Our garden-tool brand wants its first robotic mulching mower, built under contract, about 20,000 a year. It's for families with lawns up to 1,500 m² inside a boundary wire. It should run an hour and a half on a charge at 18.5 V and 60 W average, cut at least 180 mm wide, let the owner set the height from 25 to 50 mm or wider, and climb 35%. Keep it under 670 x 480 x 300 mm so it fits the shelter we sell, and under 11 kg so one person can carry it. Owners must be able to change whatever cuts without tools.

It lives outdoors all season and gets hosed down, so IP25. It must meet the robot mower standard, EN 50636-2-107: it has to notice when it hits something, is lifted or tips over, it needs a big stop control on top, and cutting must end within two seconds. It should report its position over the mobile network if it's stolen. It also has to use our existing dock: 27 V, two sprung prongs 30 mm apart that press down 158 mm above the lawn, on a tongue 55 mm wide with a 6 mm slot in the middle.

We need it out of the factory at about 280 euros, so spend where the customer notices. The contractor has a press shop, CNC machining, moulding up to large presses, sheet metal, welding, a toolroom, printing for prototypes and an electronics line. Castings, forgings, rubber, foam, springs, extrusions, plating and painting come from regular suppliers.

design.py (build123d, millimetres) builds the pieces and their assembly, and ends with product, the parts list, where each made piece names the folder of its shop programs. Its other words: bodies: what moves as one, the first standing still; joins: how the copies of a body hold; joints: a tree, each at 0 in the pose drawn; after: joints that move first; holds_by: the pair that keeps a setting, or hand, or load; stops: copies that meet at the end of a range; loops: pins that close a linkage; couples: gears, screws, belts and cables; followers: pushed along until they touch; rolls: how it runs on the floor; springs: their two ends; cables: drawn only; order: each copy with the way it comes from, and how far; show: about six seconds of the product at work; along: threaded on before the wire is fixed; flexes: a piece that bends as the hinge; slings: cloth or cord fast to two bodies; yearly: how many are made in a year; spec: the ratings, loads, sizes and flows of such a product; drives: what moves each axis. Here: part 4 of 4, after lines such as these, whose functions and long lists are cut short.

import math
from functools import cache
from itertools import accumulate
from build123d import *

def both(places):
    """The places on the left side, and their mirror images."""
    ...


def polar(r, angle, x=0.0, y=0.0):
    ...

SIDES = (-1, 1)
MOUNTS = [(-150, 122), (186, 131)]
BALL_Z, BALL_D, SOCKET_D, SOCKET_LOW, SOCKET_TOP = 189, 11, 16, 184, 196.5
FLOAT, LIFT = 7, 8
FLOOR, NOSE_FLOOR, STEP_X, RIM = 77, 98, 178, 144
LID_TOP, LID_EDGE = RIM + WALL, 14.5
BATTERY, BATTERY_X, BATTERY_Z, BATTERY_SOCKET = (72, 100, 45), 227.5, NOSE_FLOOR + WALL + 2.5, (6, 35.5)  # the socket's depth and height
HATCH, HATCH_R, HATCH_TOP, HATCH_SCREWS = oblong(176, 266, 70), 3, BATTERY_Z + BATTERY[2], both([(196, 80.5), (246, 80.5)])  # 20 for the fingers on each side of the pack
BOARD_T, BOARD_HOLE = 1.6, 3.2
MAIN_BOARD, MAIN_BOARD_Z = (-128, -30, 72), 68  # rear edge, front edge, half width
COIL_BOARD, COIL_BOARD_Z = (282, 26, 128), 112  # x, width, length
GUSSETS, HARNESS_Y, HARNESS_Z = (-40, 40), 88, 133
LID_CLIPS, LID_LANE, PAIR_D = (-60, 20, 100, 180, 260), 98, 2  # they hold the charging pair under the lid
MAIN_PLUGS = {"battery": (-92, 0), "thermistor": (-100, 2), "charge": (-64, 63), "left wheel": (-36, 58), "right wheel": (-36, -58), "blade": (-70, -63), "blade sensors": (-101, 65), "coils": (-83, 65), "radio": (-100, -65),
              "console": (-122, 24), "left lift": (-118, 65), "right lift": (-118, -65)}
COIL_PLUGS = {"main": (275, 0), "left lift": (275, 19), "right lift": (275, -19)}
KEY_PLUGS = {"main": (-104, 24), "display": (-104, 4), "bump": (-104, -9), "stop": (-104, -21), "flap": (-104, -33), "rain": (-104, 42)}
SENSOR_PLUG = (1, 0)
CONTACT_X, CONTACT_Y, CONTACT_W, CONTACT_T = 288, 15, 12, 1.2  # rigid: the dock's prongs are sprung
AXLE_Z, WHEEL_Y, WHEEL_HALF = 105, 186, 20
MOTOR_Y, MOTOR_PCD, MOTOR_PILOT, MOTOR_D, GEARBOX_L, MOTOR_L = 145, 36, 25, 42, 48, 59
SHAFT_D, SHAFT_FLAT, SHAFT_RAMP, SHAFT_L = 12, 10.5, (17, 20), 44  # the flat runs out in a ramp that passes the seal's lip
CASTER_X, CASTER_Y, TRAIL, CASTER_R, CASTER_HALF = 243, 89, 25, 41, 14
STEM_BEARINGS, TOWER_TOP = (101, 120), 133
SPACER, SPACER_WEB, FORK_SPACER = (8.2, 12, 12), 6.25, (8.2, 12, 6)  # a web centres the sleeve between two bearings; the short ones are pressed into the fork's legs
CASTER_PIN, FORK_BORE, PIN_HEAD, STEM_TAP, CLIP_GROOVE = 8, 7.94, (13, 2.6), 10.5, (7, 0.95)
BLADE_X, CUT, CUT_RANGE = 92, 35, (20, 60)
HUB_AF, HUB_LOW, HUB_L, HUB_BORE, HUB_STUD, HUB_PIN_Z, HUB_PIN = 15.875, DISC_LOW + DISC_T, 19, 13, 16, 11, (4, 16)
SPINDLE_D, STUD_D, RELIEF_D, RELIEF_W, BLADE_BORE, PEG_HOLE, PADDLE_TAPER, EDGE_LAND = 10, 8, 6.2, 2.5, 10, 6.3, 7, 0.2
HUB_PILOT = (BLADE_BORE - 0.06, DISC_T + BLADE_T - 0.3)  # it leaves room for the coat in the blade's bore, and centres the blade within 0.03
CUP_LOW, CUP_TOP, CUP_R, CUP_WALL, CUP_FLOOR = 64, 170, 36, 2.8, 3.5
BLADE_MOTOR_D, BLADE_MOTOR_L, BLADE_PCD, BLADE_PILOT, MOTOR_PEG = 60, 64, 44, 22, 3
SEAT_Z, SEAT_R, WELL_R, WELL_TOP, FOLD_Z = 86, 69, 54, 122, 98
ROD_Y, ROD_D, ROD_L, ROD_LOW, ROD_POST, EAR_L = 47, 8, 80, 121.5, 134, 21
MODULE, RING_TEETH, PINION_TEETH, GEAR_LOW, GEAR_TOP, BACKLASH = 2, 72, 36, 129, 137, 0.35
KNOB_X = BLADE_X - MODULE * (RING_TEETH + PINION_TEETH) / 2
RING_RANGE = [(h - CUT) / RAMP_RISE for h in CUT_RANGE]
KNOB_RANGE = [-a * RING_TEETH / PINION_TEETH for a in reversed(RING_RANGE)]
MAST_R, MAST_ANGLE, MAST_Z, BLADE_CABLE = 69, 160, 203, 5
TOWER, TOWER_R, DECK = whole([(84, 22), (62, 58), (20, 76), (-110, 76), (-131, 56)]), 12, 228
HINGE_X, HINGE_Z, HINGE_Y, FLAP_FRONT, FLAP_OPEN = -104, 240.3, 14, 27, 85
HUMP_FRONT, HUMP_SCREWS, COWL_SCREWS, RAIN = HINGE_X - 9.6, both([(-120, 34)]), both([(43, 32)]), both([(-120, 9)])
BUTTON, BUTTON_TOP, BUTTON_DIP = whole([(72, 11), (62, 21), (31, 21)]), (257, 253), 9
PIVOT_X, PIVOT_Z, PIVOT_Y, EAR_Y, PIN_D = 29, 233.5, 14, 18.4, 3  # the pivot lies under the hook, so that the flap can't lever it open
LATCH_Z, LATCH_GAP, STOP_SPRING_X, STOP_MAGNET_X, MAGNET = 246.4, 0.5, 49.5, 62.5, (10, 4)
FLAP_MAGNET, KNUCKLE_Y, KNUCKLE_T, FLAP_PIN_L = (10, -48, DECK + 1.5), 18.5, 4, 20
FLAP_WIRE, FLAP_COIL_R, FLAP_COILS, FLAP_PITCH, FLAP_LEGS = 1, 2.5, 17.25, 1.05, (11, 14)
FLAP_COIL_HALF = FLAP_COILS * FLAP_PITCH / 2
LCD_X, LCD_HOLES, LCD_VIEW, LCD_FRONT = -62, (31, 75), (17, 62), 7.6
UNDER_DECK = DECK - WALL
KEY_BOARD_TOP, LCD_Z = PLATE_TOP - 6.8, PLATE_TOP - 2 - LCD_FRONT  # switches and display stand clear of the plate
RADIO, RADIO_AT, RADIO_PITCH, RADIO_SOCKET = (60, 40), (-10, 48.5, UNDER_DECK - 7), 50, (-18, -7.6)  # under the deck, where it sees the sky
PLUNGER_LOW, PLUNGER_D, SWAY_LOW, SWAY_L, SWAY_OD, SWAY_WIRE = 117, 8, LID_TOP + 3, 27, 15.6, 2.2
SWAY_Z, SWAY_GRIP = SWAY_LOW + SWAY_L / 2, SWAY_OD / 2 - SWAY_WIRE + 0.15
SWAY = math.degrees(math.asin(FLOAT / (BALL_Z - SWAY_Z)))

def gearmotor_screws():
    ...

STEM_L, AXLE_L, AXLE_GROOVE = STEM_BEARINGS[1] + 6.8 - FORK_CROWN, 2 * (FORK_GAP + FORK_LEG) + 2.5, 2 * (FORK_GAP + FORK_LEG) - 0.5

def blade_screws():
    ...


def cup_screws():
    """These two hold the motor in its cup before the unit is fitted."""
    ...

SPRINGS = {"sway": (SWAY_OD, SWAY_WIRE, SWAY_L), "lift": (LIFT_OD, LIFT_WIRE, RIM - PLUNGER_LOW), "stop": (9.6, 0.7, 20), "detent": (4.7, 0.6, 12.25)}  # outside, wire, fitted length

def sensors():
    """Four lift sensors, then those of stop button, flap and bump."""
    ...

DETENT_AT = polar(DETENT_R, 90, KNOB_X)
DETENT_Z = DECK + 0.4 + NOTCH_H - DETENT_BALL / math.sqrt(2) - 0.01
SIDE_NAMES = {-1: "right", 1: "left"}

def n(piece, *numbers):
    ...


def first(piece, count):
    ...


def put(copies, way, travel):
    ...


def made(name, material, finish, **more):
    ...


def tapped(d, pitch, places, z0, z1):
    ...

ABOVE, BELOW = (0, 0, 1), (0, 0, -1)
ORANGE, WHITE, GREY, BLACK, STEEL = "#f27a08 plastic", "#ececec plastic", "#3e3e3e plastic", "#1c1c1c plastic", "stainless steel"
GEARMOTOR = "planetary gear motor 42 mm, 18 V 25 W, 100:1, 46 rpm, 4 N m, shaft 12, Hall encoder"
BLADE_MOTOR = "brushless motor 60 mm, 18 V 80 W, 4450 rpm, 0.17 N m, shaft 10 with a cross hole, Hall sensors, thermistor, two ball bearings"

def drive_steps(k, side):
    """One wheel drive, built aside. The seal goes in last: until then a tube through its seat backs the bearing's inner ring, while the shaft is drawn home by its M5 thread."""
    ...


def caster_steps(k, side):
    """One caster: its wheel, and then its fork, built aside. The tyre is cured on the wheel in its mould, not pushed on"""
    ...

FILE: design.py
def wheel_steps(k, side):
    """The tread is moulded over the rim, not pushed on"""
    out = (0, side, 0)
    return [{"group": f"wheel {k}", "steps": [{"put": n("Wheel rim", k)}, put(n("Tread", k), out, 45)]},
            put(f"@wheel {k}", out, 50), put(n("Wheel washer", k), out, 20), put(n("Wheel screw", k), out, 30), put(n("Hub cover", k), out, 25)]


def running_gear(k, side):
    """Bodies and joints of one side."""
    name, rings = SIDE_NAMES[side], lambda ring, *js: n(f"Caster bearing {ring} ring", *(4 * k - j for j in js))
    bodies = {f"{name} wheel": [f"{piece}-{k}" for piece in ("Gearmotor shaft", "Axle bearing inner ring", "Wheel rim", "Tread", "Hub cover", "Wheel washer", "Wheel screw")],
              f"{name} fork": [*(f"{piece}-{k}" for piece in ("Caster fork", "Caster stem", "Caster axle", "Axle clip", "Stem spacer", "Wheel spacer", "Stem washer", "Stem screw")), *rings("inner", 0, 1, 2, 3), *n("Fork spacer", 2 * k - 1, 2 * k)],
              f"{name} caster wheel": [f"Caster wheel-{k}", f"Caster tyre-{k}", *rings("outer", 0, 1)]}
    joints = [{"name": f"{name} wheel", "type": "hinge", "on": "chassis", "moves": f"{name} wheel", "at": [0, side * WHEEL_Y, AXLE_Z], "axis": [0, 1, 0]},
              {"name": f"{name} swivel", "type": "hinge", "on": "chassis", "moves": f"{name} fork", "at": [CASTER_X, side * CASTER_Y, STEM_BEARINGS[0]], "axis": [0, 0, 1]},
              {"name": f"{name} caster wheel", "type": "hinge", "on": f"{name} fork", "moves": f"{name} caster wheel", "at": [CASTER_X - TRAIL, side * CASTER_Y, CASTER_R], "axis": [0, 1, 0]}]
    joins = [[f"Tread-{k}", f"Wheel rim-{k}", "overmould"], [f"Hub cover-{k}", f"Wheel rim-{k}", "snap"], [f"Axle bearing outer ring-{k}", f"Axle housing-{k}", "press"], [f"Axle seal-{k}", f"Axle housing-{k}", "press"],
             [f"Axle bearing inner ring-{k}", f"Gearmotor shaft-{k}", "press"],  # a transition fit, drawn line to line
             *([copy, f"Caster fork-{k}", "press"] for copy in (f"Caster stem-{k}", *n("Fork spacer", 2 * k - 1, 2 * k))), [f"Caster tyre-{k}", f"Caster wheel-{k}", "overmould"], [f"Dust cap-{k}", "Tub-1", "press"],
             [f"Axle clip-{k}", f"Caster axle-{k}", "snap"], *([ring, f"Caster wheel-{k}", "press"] for ring in rings("outer", 0, 1)), *([ring, "Tub-1", "press"] for ring in rings("outer", 2, 3))]
    return bodies, joints, joins


GEAR = [running_gear(k, side) for k, side in enumerate(SIDES, 1)]
MOUNT_PLACES = list(enumerate(both(MOUNTS), 1))


def lead(d, colour, *corners, moving=0):
    """A cable along these corners, each bent to a radius of 3.2 diameters; its last so many points ride on the mowing unit."""
    corners = [Vector(*p) for p in corners]
    ways = [(b - a).normalized() for a, b in zip(corners, corners[1:])]
    points = [(corners[0], ways[0])]
    for p, u, v in zip(corners[1:], ways, ways[1:]):
        reach = 3.2 * d * math.tan(math.radians(u.get_angle(v)) / 2)
        points += [(p - u * reach, u), (p + v * reach, v)]
    points.append((corners[-1], ways[-1]))
    through_ = [["mowing unit" if k >= len(points) - moving else "chassis", [round(c, 2) for c in p], [round(c, 3) for c in way]] for k, (p, way) in enumerate(points)]
    return {"d": d, "finish": f"{colour} rubber", "through": through_}


def cores(*corners, signals=("yellow",)):
    """Supply, signals and return of a sensor, side by side."""
    colours = ("red", *signals, "black")
    shifted = lambda by: [(x + by, y + by, z + by * (0 < k < len(corners) - 1)) for k, (x, y, z) in enumerate(corners)]
    return [lead(1.1, colour, *shifted(1.15 * (k - (len(colours) - 1) / 2))) for k, colour in enumerate(colours)]


def out_of(socket, board_z, z, dx=0.0, dy=0.0):
    """The two corners of a cable that leaves a socket square to its board, as far as z."""
    return [(socket[0] + dx, socket[1] + dy, board_z), (socket[0] + dx, socket[1] + dy, z)]


def cables():
    main = lambda name, z, **off: out_of(MAIN_PLUGS[name], MAIN_BOARD_Z + BOARD_T, z, **off)
    coils = lambda name, z: out_of(COIL_PLUGS[name], COIL_BOARD_Z + BOARD_T, z)
    keys = lambda name, z, **off: out_of(KEY_PLUGS[name], KEY_BOARD_TOP - BOARD_T, z, **off)
    sockets = [(place * Pos(*SENSOR_PLUG, BOARD_T)).position for place in sensors()]
    sensor = lambda k, z: [(sockets[k].X, sockets[k].Y, z), tuple(sockets[k])]
    wall_run = lambda x, y: [(x, y, HARNESS_Z), (135, y, HARNESS_Z)]
    motor_top, encoder, under_lid = CUP_LOW + CUP_FLOOR + BLADE_MOTOR_L, MOTOR_Y - GEARBOX_L - MOTOR_L + 5.5, RIM - PAIR_D / 2 - 0.2
    pack_x, pack_z = BATTERY_X - BATTERY[0] / 2 + BATTERY_SOCKET[0], BATTERY_Z + BATTERY_SOCKET[1]
    radio = (RADIO_AT[0] + RADIO_SOCKET[0], RADIO_AT[1])
    found = []
    for k, d, colour, plug in ((1, 2.8, "red", "battery"), (0, 2.4, "white", "thermistor"), (-1, 2.8, "black", "battery")):  # their loop behind the pack lets it be lifted out and then unplugged
        by, x = 3.2 * k, HATCH[1][0] + 4 + 3.2 * k
        found.append(lead(d, colour, *main(plug, 110 + by, dy=2.5 * k), *wall_run(-86 - by, -HARNESS_Y - by), (x, -66, HARNESS_Z), (x, -40, 110), (x, 42, 110), (x, 42, pack_z), (x, 4 * k, pack_z), (pack_x, 4 * k, pack_z)))
    for k, side in enumerate(SIDES):
        name, by, mast = SIDE_NAMES[side], PAIR_D / 2 * side, lambda r, z: (*polar(r, side * MAST_ANGLE, BLADE_X), z)
        found += [lead(4.4, "black", *main(f"{name} wheel", 155), (0, side * encoder, 155), (0, side * encoder, AXLE_Z + 16)),
                  *cores(*main(f"{name} lift", RIM - 5), *sensor(k, RIM - 5)),
                  *cores(*coils(f"{name} lift", 126), (272, side * 70, 126), (212, side * 70, 126), *sensor(2 + k, 126)),
                  lead(PAIR_D, "red" if side > 0 else "black", *main("charge", RIM - 3, dx=2 * side), (MAIN_PLUGS["charge"][0] + 2 * side, 20 - by, RIM - 3), (-92 - by, 20 - by, RIM - 3), (-92 - by, LID_LANE + by, under_lid),
                       (270 + by, LID_LANE + by, under_lid), (270 + by, side * CONTACT_Y, RIM - 1.6), (CONTACT_X - 10, side * CONTACT_Y, RIM - 1.6)),
                  lead(1.3, "blue", *keys("rain", 201 + side, dy=side), (RAIN[k][0], RAIN[k][1] + side * 10, 201 + side), (RAIN[k][0], RAIN[k][1] + side * 10, UNDER_DECK - 0.5)),
                  # The bow between mast and motor takes up the cutting height
                  lead(BLADE_CABLE, "black", *main("blade sensors" if side > 0 else "blade", 160), mast(110, MAST_Z), mast(24, MAST_Z), mast(24, motor_top), moving=1)]
    return found + [
        lead(3.6, "grey", *main("coils", HARNESS_Z), *wall_run(-66, HARNESS_Y), (185, 64.5, 124), (262, 64.5, 124), (COIL_PLUGS["main"][0], 45, 135), *coils("main", 135)[::-1]),
        # The loops of charging pair, radio and console lie behind the gears, and let the lid lie beside the tub while they are plugged in
        lead(3, "grey", *main("radio", 166), (-112, 50, 166), (-80, 50, 166), (-80, -20, 166), (-42, -20, 166), (-42, 25, 166), *out_of(radio, RADIO_AT[2] + RADIO_SOCKET[1], 172)[::-1]),
        lead(4, "grey", *main("console", 152), (-120, -46, 152), (-55, -46, 152), (-55, -46, 182), (-55, KEY_PLUGS["main"][1], 182), *keys("main", 182)[::-1]),
        lead(3, "grey", *keys("display", 196), (LCD_X - 13, KEY_PLUGS["display"][1], 196), (LCD_X - 13, KEY_PLUGS["display"][1], LCD_Z - 1.6)),
        *cores(*keys("stop", 204), (5, -18, 204), *sensor(4, 204)), *cores(*keys("flap", 202), *sensor(5, 202)),
        *cores(*keys("bump", 198.4), (-5, -14, 198.4), (30, 0, 198.4), (BLADE_X - 2, 0, 198.4), (BLADE_X - 2, 0, 173), *sensor(6, 173), signals=("blue", "green"))]


product = {
    "name": "Robotic lawn mower",
    "yearly": 20000,
    "pieces": {
        **made("Tub", "PP-GF30", BLACK), **made("Lid", "PP-GF30", "#2a2a2a plastic"), **made("Lid seal", "foam", "light grey foam"),
        **made("Hood", "ASA", ORANGE), **made("Top panel", "ASA", WHITE), **made("Front skirt", "PP", GREY), **made("Rear skirt", "PP", GREY), **made("Nose insert", "ASA", GREY), **made("Arch liner", "PP", GREY),
        **made("Mount plunger", "acetal (POM)", BLACK), **made("Mount head", "acetal (POM)", BLACK), **made("Mount socket", "rubber EPDM", "black rubber"), **made("Bump buffer", "rubber EPDM", "black rubber"),
        **made("Lift spring", "stainless steel 304", STEEL), **made("Sway spring", "stainless steel 304", STEEL), **made("Stop spring", "stainless steel 304", STEEL), **made("Detent spring", "stainless steel 304", STEEL),
        **made("Axle housing", "PA6-GF30", BLACK), **made("Wheel rim", "PP-GF30", GREY), **made("Tread", "TPE", GREY), **made("Hub cover", "ASA", WHITE),
        **made("Caster fork", "PA6-GF30", BLACK), **made("Caster stem", "stainless steel 304", STEEL, threads=tapped(4, 0.7, [(0, 0)], STEM_L, STEM_L - STEM_TAP)), **made("Caster axle", "stainless steel 304", STEEL),
        **made("Caster wheel", "PA6-GF30", BLACK), **made("Caster tyre", "rubber EPDM", "black rubber"), **made("Dust cap", "TPE", BLACK),
        **made("Motor cup", "PP-GF30", BLACK), **made("Blade shield", "PP-GF30", BLACK), **made("Bellows", "rubber EPDM", "black rubber"), **made("Clamp ring", "PP-GF30", BLACK),
        **made("Cam ring", "acetal (POM)", WHITE), **made("Height pinion", "acetal (POM)", WHITE), **made("Height knob", "acetal (POM)", ORANGE), **made("Gear cover", "PP-GF30", BLACK),
        **made("Blade hub", "free-cutting steel 11SMnPb30", "zinc steel", threads=[{"male": True, "d": STUD_D, "pitch": 1.25, "from": [0, 0, 1 - HUB_STUD], "to": [0, 0, -HUB_PILOT[1] - RELIEF_W]}]),
        **made("Driver disc", "PA6-GF30", BLACK), **made("Blade", "steel C45", "zinc steel"), **made("Clamp nut", "PA6-GF30", BLACK),
        **made("Flap", "ASA", GREY), **made("Stop button", "ASA", "#d81e24 plastic"), **made("Console cowl", "ASA", GREY), **made("Rain sensor housing", "ASA", GREY),
        **made("Keypad", "silicone", "light grey rubber"), **made("Display window", "PC", "clear"), **made("Clamp plate", "galvanised steel DX51D", "zinc steel"), **made("Battery cover", "PP-GF30", "#2a2a2a plastic"),
        **made("Battery gasket", "foam", "black foam"), **made("Battery pad", "foam", "black foam"), **made("Flap spring", "stainless spring steel 301", STEEL),
        **made("Charging contact", "phosphor bronze", "nickel"), **made("Main board", "FR4", "green"), **made("Coil board", "FR4", "green"), **made("Key board", "FR4", "green"),
        **made("Sensor board", "FR4", "green"), **made("Bump board", "FR4", "green"),
        "Gearmotor": {"bought": GEARMOTOR, "material": "steel and zinc", "finish": "steel", "grams": 620, "threads": tapped(3, 0.5, gearmotor_screws(), 0, -8)},
        "Gearmotor shaft": {"bought": GEARMOTOR, "material": "stainless steel 420", "finish": "steel", "grams": 46, "threads": tapped(5, 0.8, [(0, 0)], SHAFT_L, SHAFT_L - 14)},
        "Blade motor": {"bought": BLADE_MOTOR, "material": "steel and aluminium", "finish": "aluminium", "grams": 730, "threads": tapped(4, 0.7, blade_screws() + cup_screws(), 0, 10)},
        "Blade motor shaft": {"bought": BLADE_MOTOR, "material": "stainless steel 420", "finish": "steel", "grams": 16},
        "Battery": {"bought": "lithium-ion battery pack 18.5 V 5.6 Ah 104 Wh, 5S2P 18650, with protection board, thermistor and socket", "material": "lithium-ion cells", "finish": "#27457a plastic", "grams": 600},
        "Display": {"bought": "LCD module with I2C backpack 1602, 16 x 2, 80 x 36, 3.3 V", "material": "glass-filled epoxy board", "finish": "#55683f plastic", "grams": 33},
        "Radio module": {"bought": "GPS and GSM module with antennas, 5 V 2 W", "material": "glass-filled epoxy board", "finish": "green", "grams": 35},
        "Axle seal": {"bought": "rotary shaft seal 12 x 22 x 7, type AS, nbr", "material": "rubber", "finish": "black rubber", "grams": 4},
        "Lift magnet": {"bought": "ring magnet 20 x 5 x 5, magnetised along, neodymium", "material": "neodymium", "finish": "nickel", "grams": 11},
        "Vent": {"bought": "push-in vent plug with ePTFE membrane for a 6 mm hole, IP67", "material": "TPE", "finish": "black rubber", "grams": 0.4},
        **{f"{name} bearing {part} ring": {"bought": f"sealed deep-groove ball bearing {size}", "material": "bearing steel 100Cr6", "finish": "steel"}
           for name, size in (("Axle", "6901-2RS, 12 x 24 x 6"), ("Caster", "608-2RS, 8 x 22 x 7")) for part in ("inner", "outer")},
        **{name: {"bought": f"spacer sleeve 8.2 x 12 x {size[2]}, stainless", "material": "stainless steel 304", "finish": STEEL} for name, size in (("Stem spacer", SPACER), ("Wheel spacer", SPACER), ("Fork spacer", FORK_SPACER))},
        **{name: {"bought": f"knurled hinge pin 3 x {length}, stainless", "material": "stainless steel 420", "finish": STEEL}
           for name, length in (("Pivot pin", 40), ("Flap pin", FLAP_PIN_L))},  # the knurl at one end, 3.2 across, is drawn plain
        "Hub pin": {"bought": "hardened dowel pin 4 m6 x 16, steel, ISO 8734", "material": "hardened steel, 60 HRC", "finish": "ground steel", "grams": 1.58},
        **{name: {"bought": f"sealing screw M3 x {length}, pan head with an O-ring under it, stainless", "material": "stainless steel 304", "finish": STEEL,
                  "threads": [{"male": True, "d": 3, "pitch": 0.5, "from": [0, 0, 0], "to": [0, 0, -length]}]} for name, length in (("Contact screw", 10), ("Rain electrode", 25))},
        "Contact tag": {"bought": "solder tag M3, tinned brass", "material": "brass", "finish": "tin", "grams": 0.3},
        "Contact sleeve": {"bought": "spacer sleeve 3.2 x 5 x 3.2, tinned brass", "material": "brass", "finish": "tin"},
        "Motor sleeve": {"bought": "compression limiter for M4, 4.2 x 6 x 7.2, stainless", "material": "stainless steel 304", "finish": STEEL},
        **{name: {"bought": f"large washer ISO 7093 {size}, stainless", "material": "stainless steel 304", "finish": STEEL} for name, size in (("Wheel washer", "M5"), ("Stem washer", "M4"), ("Magnet washer", "M3"))},
        **{name: {"bought": part} for name, part in {
            "Housing O-ring": "ORING 47x2", "Motor O-ring": "ORING 52x2", "Knob O-ring": "ORING 13x2", "Screw O-ring": "ORING 3x1.5", "Lid O-ring": "ORING 3x1.5", "Contact O-ring": "ORING 5x1.5",
            "Bump magnet": "MAGNET 10x4", "Stop magnet": "MAGNET 10x4", "Flap magnet": "MAGNET 10x4", "Guide rod": "ISO2338 8x80"}.items()},
        # The screws in motors, wheel shafts and caster stems come with a locking patch, which their designations leave out
        **{name: {"bought": part, "finish": STEEL} for part, names in {
            "ISO4762 M3x10": ["Gearmotor screw"], "ISO7380 M5x12": ["Wheel screw"], "ISO7380 M4x16": ["Blade motor screw"], "ISO7380 M4x10": ["Cup screw"], "ISO7045 M4x10": ["Stem screw"],
            "BALL 5": ["Detent ball"], "DIN6799 7": ["Axle clip"], "ISO4032 M8": ["Clamp nut core"], "ISO10511 M3": ["Contact nut"], "TAPPING 2.2x6.5": ["Display screw"],
            "TAPPING 4.2x16": ["Lid screw", "Housing screw", "Battery screw", "Skirt screw", "Top screw"], "TAPPING 2.9x13": ["Panel screw", "Plunger screw", "Clamp ring screw", "Console screw"],
            "TAPPING 2.9x19": ["Liner screw"], "TAPPING 2.9x9.5": ["Insert screw", "Knob screw", "Board screw", "Sensor screw", "Plate screw", "Gear cover screw"]}.items() for name in names},
    },
    "bodies": {
        "chassis": ["Tub-1"], **{name: copies for bodies, _, _ in GEAR for name, copies in bodies.items()},
        "mowing unit": ["Motor cup-1", "Blade shield-1", "Bellows-1", "Blade motor-1", "Motor O-ring-1", *first("Blade motor screw", 4), *first("Motor sleeve", 4), *first("Cup screw", 2)],
        "blade": ["Blade motor shaft-1", "Blade hub-1", "Hub pin-1", "Driver disc-1", "Blade-1", "Clamp nut-1", "Clamp nut core-1"],
        "cam ring": ["Cam ring-1"], "knob": ["Height pinion-1", "Height knob-1", "Knob screw-1"], "detent": ["Detent ball-1"],
        "flap": ["Flap-1", "Flap magnet-1", *first("Flap pin", 2)], "stop button": ["Stop button-1", "Pivot pin-1", "Stop magnet-1"],
        # Each plunger rises on its own, so that the hood can be lifted by one corner; here the four move as one
        "plungers": [copy for piece in ("Mount plunger", "Lift magnet", "Magnet washer", "Plunger screw", "Sway spring") for copy in first(piece, 4)],
        **{f"head {k}": n("Mount head", k) for k, _ in MOUNT_PLACES},
        "hood": ["Hood-1", "Top panel-1", "Front skirt-1", "Rear skirt-1", "Nose insert-1", "Bump magnet-1", *first("Arch liner", 2), *first("Mount socket", 4), *first("Bump buffer", 2),
                 *first("Skirt screw", 8), *first("Top screw", 2), *first("Panel screw", 4), *first("Liner screw", 4), *first("Insert screw", 2)],
    },
    "joins": [*(join for _, _, joins in GEAR for join in joins), *([rod, "Tub-1", "press"] for rod in first("Guide rod", 2)), ["Vent-1", "Lid-1", "press"],
              ["Clamp nut-1", "Clamp nut core-1", "overmould"], ["Pivot pin-1", "Stop button-1", "press"], ["Stop magnet-1", "Stop button-1", "glue"], ["Flap magnet-1", "Flap-1", "glue"], ["Bump magnet-1", "Hood-1", "glue"],
              *([copy, into, "press"] for piece, count, into in (("Flap pin", 2, "Flap-1"), ("Bump buffer", 2, "Front skirt-1"), ("Contact sleeve", 2, "Lid-1"), ("Motor sleeve", 4, "Motor cup-1")) for copy in first(piece, count)),
              *([f"Mount socket-{k}", "Hood-1", "glue"] for k, _ in MOUNT_PLACES),
              *([f"Sway spring-{k}", f"Mount {end}-{k}", "press"] for k, _ in MOUNT_PLACES for end in ("plunger", "head"))],
    "joints": [
        *(joint for _, joints, _ in GEAR for joint in joints),
        {"name": "cutting height", "type": "slide", "on": "chassis", "moves": "mowing unit", "at": [BLADE_X, ROD_Y, CUP_TOP], "axis": [0, 0, 1], "range": [h - CUT for h in CUT_RANGE]},
        {"name": "blade", "type": "hinge", "on": "mowing unit", "moves": "blade", "at": [BLADE_X, 0, CUP_LOW], "axis": [0, 0, 1]},
        {"name": "knob", "type": "hinge", "on": "chassis", "moves": "knob", "at": [KNOB_X, 0, DECK], "axis": [0, 0, 1], "range": KNOB_RANGE, "holds_by": ["Detent ball-1", "Height knob-1"]},
        {"name": "cam ring", "type": "hinge", "on": "chassis", "moves": "cam ring", "at": [BLADE_X, 0, WELL_TOP], "axis": [0, 0, 1], "range": RING_RANGE},
        {"name": "detent", "type": "slide", "on": "chassis", "moves": "detent", "at": [*DETENT_AT, DETENT_Z], "axis": [0, 0, 1], "range": [-1.8, 0]},
        {"name": "stop button", "type": "hinge", "on": "chassis", "moves": "stop button", "at": [PIVOT_X, 0, PIVOT_Z], "axis": [0, 1, 0], "range": [0, BUTTON_DIP]},
        {"name": "flap", "type": "hinge", "on": "chassis", "moves": "flap", "at": [HINGE_X, 0, HINGE_Z], "axis": [0, -1, 0], "range": [0, FLAP_OPEN], "after": {"stop button": BUTTON_DIP}, "holds_by": ["Flap-1", "Stop button-1"]},
        {"name": "hood lift", "type": "slide", "on": "chassis", "moves": "plungers", "at": [*MOUNTS[1], LID_TOP], "axis": [0, 0, 1], "range": [0, LIFT]},
        # The hood snaps onto four balls on springs that bend any way, and floats 7 sideways too; these hinges give only its float fore and aft
        *({"name": "hood bump" if k == 4 else f"mount {k}", "type": "hinge", "on": "plungers", "moves": f"head {k}", "at": [*place, SWAY_Z], "axis": [0, 1, 0], "range": [-SWAY, SWAY], "flexes": f"Sway spring-{k}"}
          for k, place in reversed(MOUNT_PLACES)),
        {"name": "hood sockets", "type": "hinge", "on": "head 4", "moves": "hood", "at": [*MOUNTS[1], BALL_Z], "axis": [0, 1, 0], "range": [-SWAY, SWAY]},
    ],
    "loops": [{"between": ["hood", f"head {k}"], "at": [*place, BALL_Z], "axis": [0, 1, 0]} for k, place in MOUNT_PLACES[:3]],
    "stops": [{"joint": "knob", "at": a, "between": ["Height knob-1", "Lid-1"]} for a in KNOB_RANGE] + [{"joint": "flap", "at": a, "between": ["Flap-1", "Lid-1"]} for a in (0, FLAP_OPEN)]
    + [{"joint": "stop button", "at": a, "between": ["Stop button-1", "Lid-1"]} for a in (0, BUTTON_DIP)]
    + [{"joint": "cutting height", "at": h - CUT, "between": ["Motor cup-1", stop]} for h, stop in zip(CUT_RANGE, ("Tub-1", "Lid-1"))]
    + [{"joint": "hood lift", "at": 0, "between": ["Mount plunger-1", "Lid-1"]}, {"joint": "hood lift", "at": LIFT, "between": ["Lift magnet-1", "Lid-1"]}]
    + [{"joint": "hood bump", "at": side * SWAY, "between": [piece, "Tub-1"]} for side, piece in zip(SIDES, ("Bump buffer-1", "Rear skirt-1"))],
    "couples": [{"follows": "cam ring", "drive": "knob", "ratio": -PINION_TEETH / RING_TEETH, "between": ["Cam ring-1", "Height pinion-1"]}],
    "followers": [{"joint": "cutting height", "between": ["Motor cup-1", "Cam ring-1"], "toward": -1}, {"joint": "detent", "between": ["Detent ball-1", "Height knob-1"], "toward": 1}],
    "springs": [*({"copy": f"Lift spring-{k}", "from": ["plungers", [x, y, PLUNGER_LOW]], "to": ["chassis", [x, y, RIM]]} for k, (x, y) in MOUNT_PLACES),
                *({"copy": f"Sway spring-{k}", "from": ["plungers", [x, y, SWAY_LOW]], "to": [f"head {k}", [x, y, SWAY_LOW + SWAY_L]]} for k, (x, y) in MOUNT_PLACES),
                {"copy": "Stop spring-1", "from": ["chassis", [STOP_SPRING_X, 0, DECK]], "to": ["stop button", [STOP_SPRING_X, 0, DECK + SPRINGS["stop"][2]]]},
                {"copy": "Flap spring-1", "from": ["chassis", [HINGE_X - FLAP_COIL_R, -FLAP_COIL_HALF, HINGE_Z - FLAP_LEGS[0]]], "to": ["flap", [HINGE_X + FLAP_LEGS[1], FLAP_COIL_HALF, HINGE_Z + FLAP_COIL_R]]},
                {"copy": "Detent spring-1", "from": ["chassis", [*DETENT_AT, DECK - 14.5]], "to": ["detent", [*DETENT_AT, DECK - 14.5 + SPRINGS["detent"][2]]]}],
    "slings": [["Bellows-1", "chassis", "mowing unit"]],  # a rubber diaphragm, clamped to both, whose fold rolls and never comes taut
    "drives": [*({"joint": f"{name} wheel", "by": [f"Gearmotor-{k}", f"Gearmotor shaft-{k}"], "rated": 4, "peak": 6, "speed": 246} for k, name in enumerate(SIDE_NAMES.values(), 1)),
               {"joint": "blade", "by": ["Blade motor-1", "Blade motor shaft-1"], "rated": 0.17, "peak": 0.3, "speed": 4450 * 6}],
    "rolls": {"along": [1, 0, 0], "wheels": [[f"{name} {wheel}", f"{tyre}-{k}"] for k, name in enumerate(SIDE_NAMES.values(), 1) for wheel, tyre in (("wheel", "Tread"), ("caster wheel", "Caster tyre"))]},
    # Rails: VBAT, 18.5 V from the pack (protection board, XT30 plug, 20 A fuse), 9.7 A rated and 15.6 A for the second in which the motors start; VMOT, VBAT behind the stop transistor;
    #   5 V 1.5 A from a TPS5430, which pack or dock feeds through a diode each, so that the dock revives a flat pack; 3.3 V 0.3 A from an AMS1117;
    #   charging, 27 V 3 A from the dock over the nose contacts and the red and black pair to a step-down stage that the STM32 chops, 3 A and 21 V at most to the pack.
    # Hibernation: the STM32 holds the TPS5430's enable. When it lets go, all rails but VBAT are dead and the pack gives under 0.1 mA; the dock or the middle key wakes it.
    # Wheel motors (1.9 A, 2.8 A peak): one DRV8871 each on VMOT, limited to 2.9 A; their six-core cables also carry 5 V and both encoder channels to the STM32.
    #   A relay that drops with VMOT shorts both windings, so that they brake when stopped, asleep or without a pack.
    # Blade motor (5.4 A, 9.4 A peak): a bridge of six transistors on VMOT over the three-core cable, braked by its lower three. The STM32 reads their shunt, and at 10 A a comparator
    #   breaks each pulse off. Emitter followers hold the upper gates off. Hall sensors and thermistor have the seven-core cable.
    # Stop button and flap: the three cores of each Hall sensor go to the key board and on through the console cable. Comparators let VMOT on only while the button's sensor reads 1.95 to 2.55 V
    #   (2.26 V at rest, 2.55 V after 4 of its 9 degrees) and the flap's over 2.55 V (3.1 V shut, 1.65 V open); a lost or turned magnet, a broken core and a short stop the mower too.
    #   Both magnets lie south pole down. The button frees the flap, so a stop lasts until a key has been pressed and the flap shut again.
    # Bump sensor (three axes, I2C: 1.6 mT for each mm in any direction), rain electrodes, display and keys: key board, console cable.
    # Lift sensors: their magnets lie north pole down; 1.0 V seated, 0.45 V more when lifted, 0 V with a broken core. The front ones and the boundary coils: coil board, its cable along the left wall.
    # Rear lift sensors and radio: cables of their own to the main board, which carries the tilt sensor and the buzzer. Battery: two leads and the thermistor's pair along the right wall.
    "cables": cables(),
    "order": [
        {"put": ["Tub-1"]}, put(first("Guide rod", 2), ABOVE, 40), put("Cam ring-1", ABOVE, 90),
        {"group": "motor unit", "steps": [{"put": ["Blade motor-1", "Blade motor shaft-1"]}, put("Blade hub-1", BELOW, 20), put("Hub pin-1", (1, 0, 0), 30), put("Motor O-ring-1", BELOW, 45), put("Motor cup-1", BELOW, 140),
                                          put([*first("Cup screw", 2), *first("Motor sleeve", 4)], BELOW, 15)]},
        *(step for k, side in enumerate(SIDES, 1) for step in ({"group": f"drive {k}", "steps": drive_steps(k, side)}, put(f"@drive {k}", (0, side, 0), 120), put(n("Housing screw", *range(4 * k - 3, 4 * k + 1)), (0, side, 0), 30), *caster_steps(k, side))),
        put(["Main board-1", "Coil board-1", *first("Sensor board", 4)], ABOVE, 80), put([*first("Board screw", 6), *first("Sensor screw", 4)], ABOVE, 80), put("Height pinion-1", ABOVE, 40),
        put("Gear cover-1", ABOVE, 110), put(first("Gear cover screw", 4), ABOVE, 20), put("@motor unit", ABOVE, 180), put("Lid seal-1", ABOVE, 15),
        {"group": "stop button", "steps": [{"put": ["Stop button-1"]}, put("Stop magnet-1", BELOW, 12)]},
        {"group": "lid", "steps": [
            {"put": ["Lid-1"]}, put(first("Lid O-ring", 6), ABOVE, 10), put("Stop spring-1", ABOVE, 25), put("@stop button", ABOVE, 30), put("Pivot pin-1", (0, 1, 0), 50),
            put(["Console cowl-1", "Rain sensor housing-1"], ABOVE, 35), put(first("Console screw", 4), BELOW, 100), put(first("Rain electrode", 2), ABOVE, 30),
            put("Keypad-1", BELOW, 100), put("Display window-1", BELOW, 100), put("Clamp plate-1", BELOW, 100), put(first("Plate screw", 6), BELOW, 100), put("Display-1", BELOW, 100), put(first("Display screw", 4), BELOW, 100),
            put(["Key board-1", "Radio module-1", "Bump board-1", *n("Sensor board", 5, 6)], BELOW, 100), put([*n("Board screw", 7, 8, 9, 10), *n("Sensor screw", 5, 6, 7)], BELOW, 100),
            put(first("Contact sleeve", 2), ABOVE, 10), put(first("Contact O-ring", 2), ABOVE, 10), put(first("Charging contact", 2), ABOVE, 20), put(first("Contact screw", 2), ABOVE, 20), put("Vent-1", ABOVE, 12), put(first("Contact tag", 4), BELOW, 100), put(first("Contact nut", 4), BELOW, 100),
            put(first("Mount plunger", 4), ABOVE, 40), put(first("Lift spring", 4), BELOW, 35), put(first("Lift magnet", 4), BELOW, 15), put(first("Magnet washer", 4), BELOW, 10), put(first("Plunger screw", 4), BELOW, 25),
            put(first("Sway spring", 4), ABOVE, 20), put(first("Mount head", 4), ABOVE, 20)]},
        put("@lid", ABOVE, 130), put(first("Lid screw", 12), ABOVE, 30),
        # The chassis is now shut, and is turned over: the lid backs the cup, and the sleeves line up bellows and shield
        put("Bellows-1", BELOW, 80), put("Clamp ring-1", BELOW, 60), put(first("Clamp ring screw", 8), BELOW, 40),
        put("Blade shield-1", BELOW, 45), put(first("Blade motor screw", 4), BELOW, 50), put("Driver disc-1", BELOW, 35), put("Blade-1", BELOW, 25),
        {"group": "clamp nut", "steps": [{"put": ["Clamp nut core-1"]}, put("Clamp nut-1", ABOVE, 15)]}, put("@clamp nut", BELOW, 20),  # the grip is moulded round its core, not pushed on
        put(["Knob O-ring-1", "Detent spring-1"], ABOVE, 20), put("Detent ball-1", ABOVE, 10), put("Height knob-1", ABOVE, 12), put("Knob screw-1", ABOVE, 15),
        {"group": "flap", "steps": [{"put": ["Flap-1"]}, put("Flap magnet-1", BELOW, 12)]},
        put("Flap spring-1", ABOVE, 20), {"put": ["@flap"], "path": [[-2, 0, 0], [0, 0, 40]]}, *(put(f"Flap pin-{k}", (0, side, 0), 80) for k, side in enumerate(SIDES, 1)),
        *(step for k, side in enumerate(SIDES, 1) for step in wheel_steps(k, side)),
        put("Battery-1", ABOVE, 60), {"group": "battery cover", "steps": [{"put": ["Battery cover-1"]}, put(["Battery gasket-1", "Battery pad-1"], BELOW, 10)]}, put("@battery cover", ABOVE, 15), put(first("Battery screw", 4), ABOVE, 25),
        {"group": "front skirt", "steps": [{"put": ["Front skirt-1"]}, put(first("Bump buffer", 2), ABOVE, 35)]},
        {"group": "hood", "steps": [
            {"put": ["Hood-1"]}, put(["Bump magnet-1", *first("Mount socket", 4)], BELOW, 40), put("Nose insert-1", (1, 0, 0), 60), put(first("Insert screw", 2), ABOVE, 20),
            put("Top panel-1", ABOVE, 60), put(first("Top screw", 2), ABOVE, 30), put(first("Panel screw", 4), BELOW, 60), put(first("Arch liner", 2), BELOW, 90), put(first("Liner screw", 4), BELOW, 90),
            put("@front skirt", BELOW, 100), put(first("Skirt screw", 4), BELOW, 150)]},
        {"put": ["@hood"], "path": [[0, 0, 14], [2, 0, 0], [0, 0, 216]]}, put("Rear skirt-1", BELOW, 150), put(n("Skirt screw", 5, 6, 7, 8), BELOW, 150),
    ],
    "show": [{"move": {"stop button": BUTTON_DIP}, "seconds": 0.3}, {"move": {"flap": FLAP_OPEN}, "seconds": 0.7}, {"move": {"knob": KNOB_RANGE[0], "stop button": 0}, "seconds": 0.8}, {"move": {"knob": 40, "stop button": BUTTON_DIP}, "seconds": 0.6},
             {"move": {"flap": 0}, "seconds": 0.6}, {"move": {"stop button": 0, "blade": 720}, "seconds": 0.4}, {"move": {"roll": 600, "blade": 5400}, "seconds": 1.8, "steady": True},
             {"move": {"hood bump": -SWAY, "blade": 5760}, "seconds": 0.2}, {"move": {"hood bump": 0, "roll": 350, "left swivel": 180, "right swivel": -180, "blade": 8640}, "seconds": 1.2}],
    "spec": {"size": [600, 430, 270], "grams": 10000, "volts": 18.5, "watts": 60, "run_hours": 1.5, "ip": 25,
             "work": [{"drive": "knob", "by": "hand", "out": "cutting height", "travel": CUT_RANGE[1] - CUT_RANGE[0]}]},
}
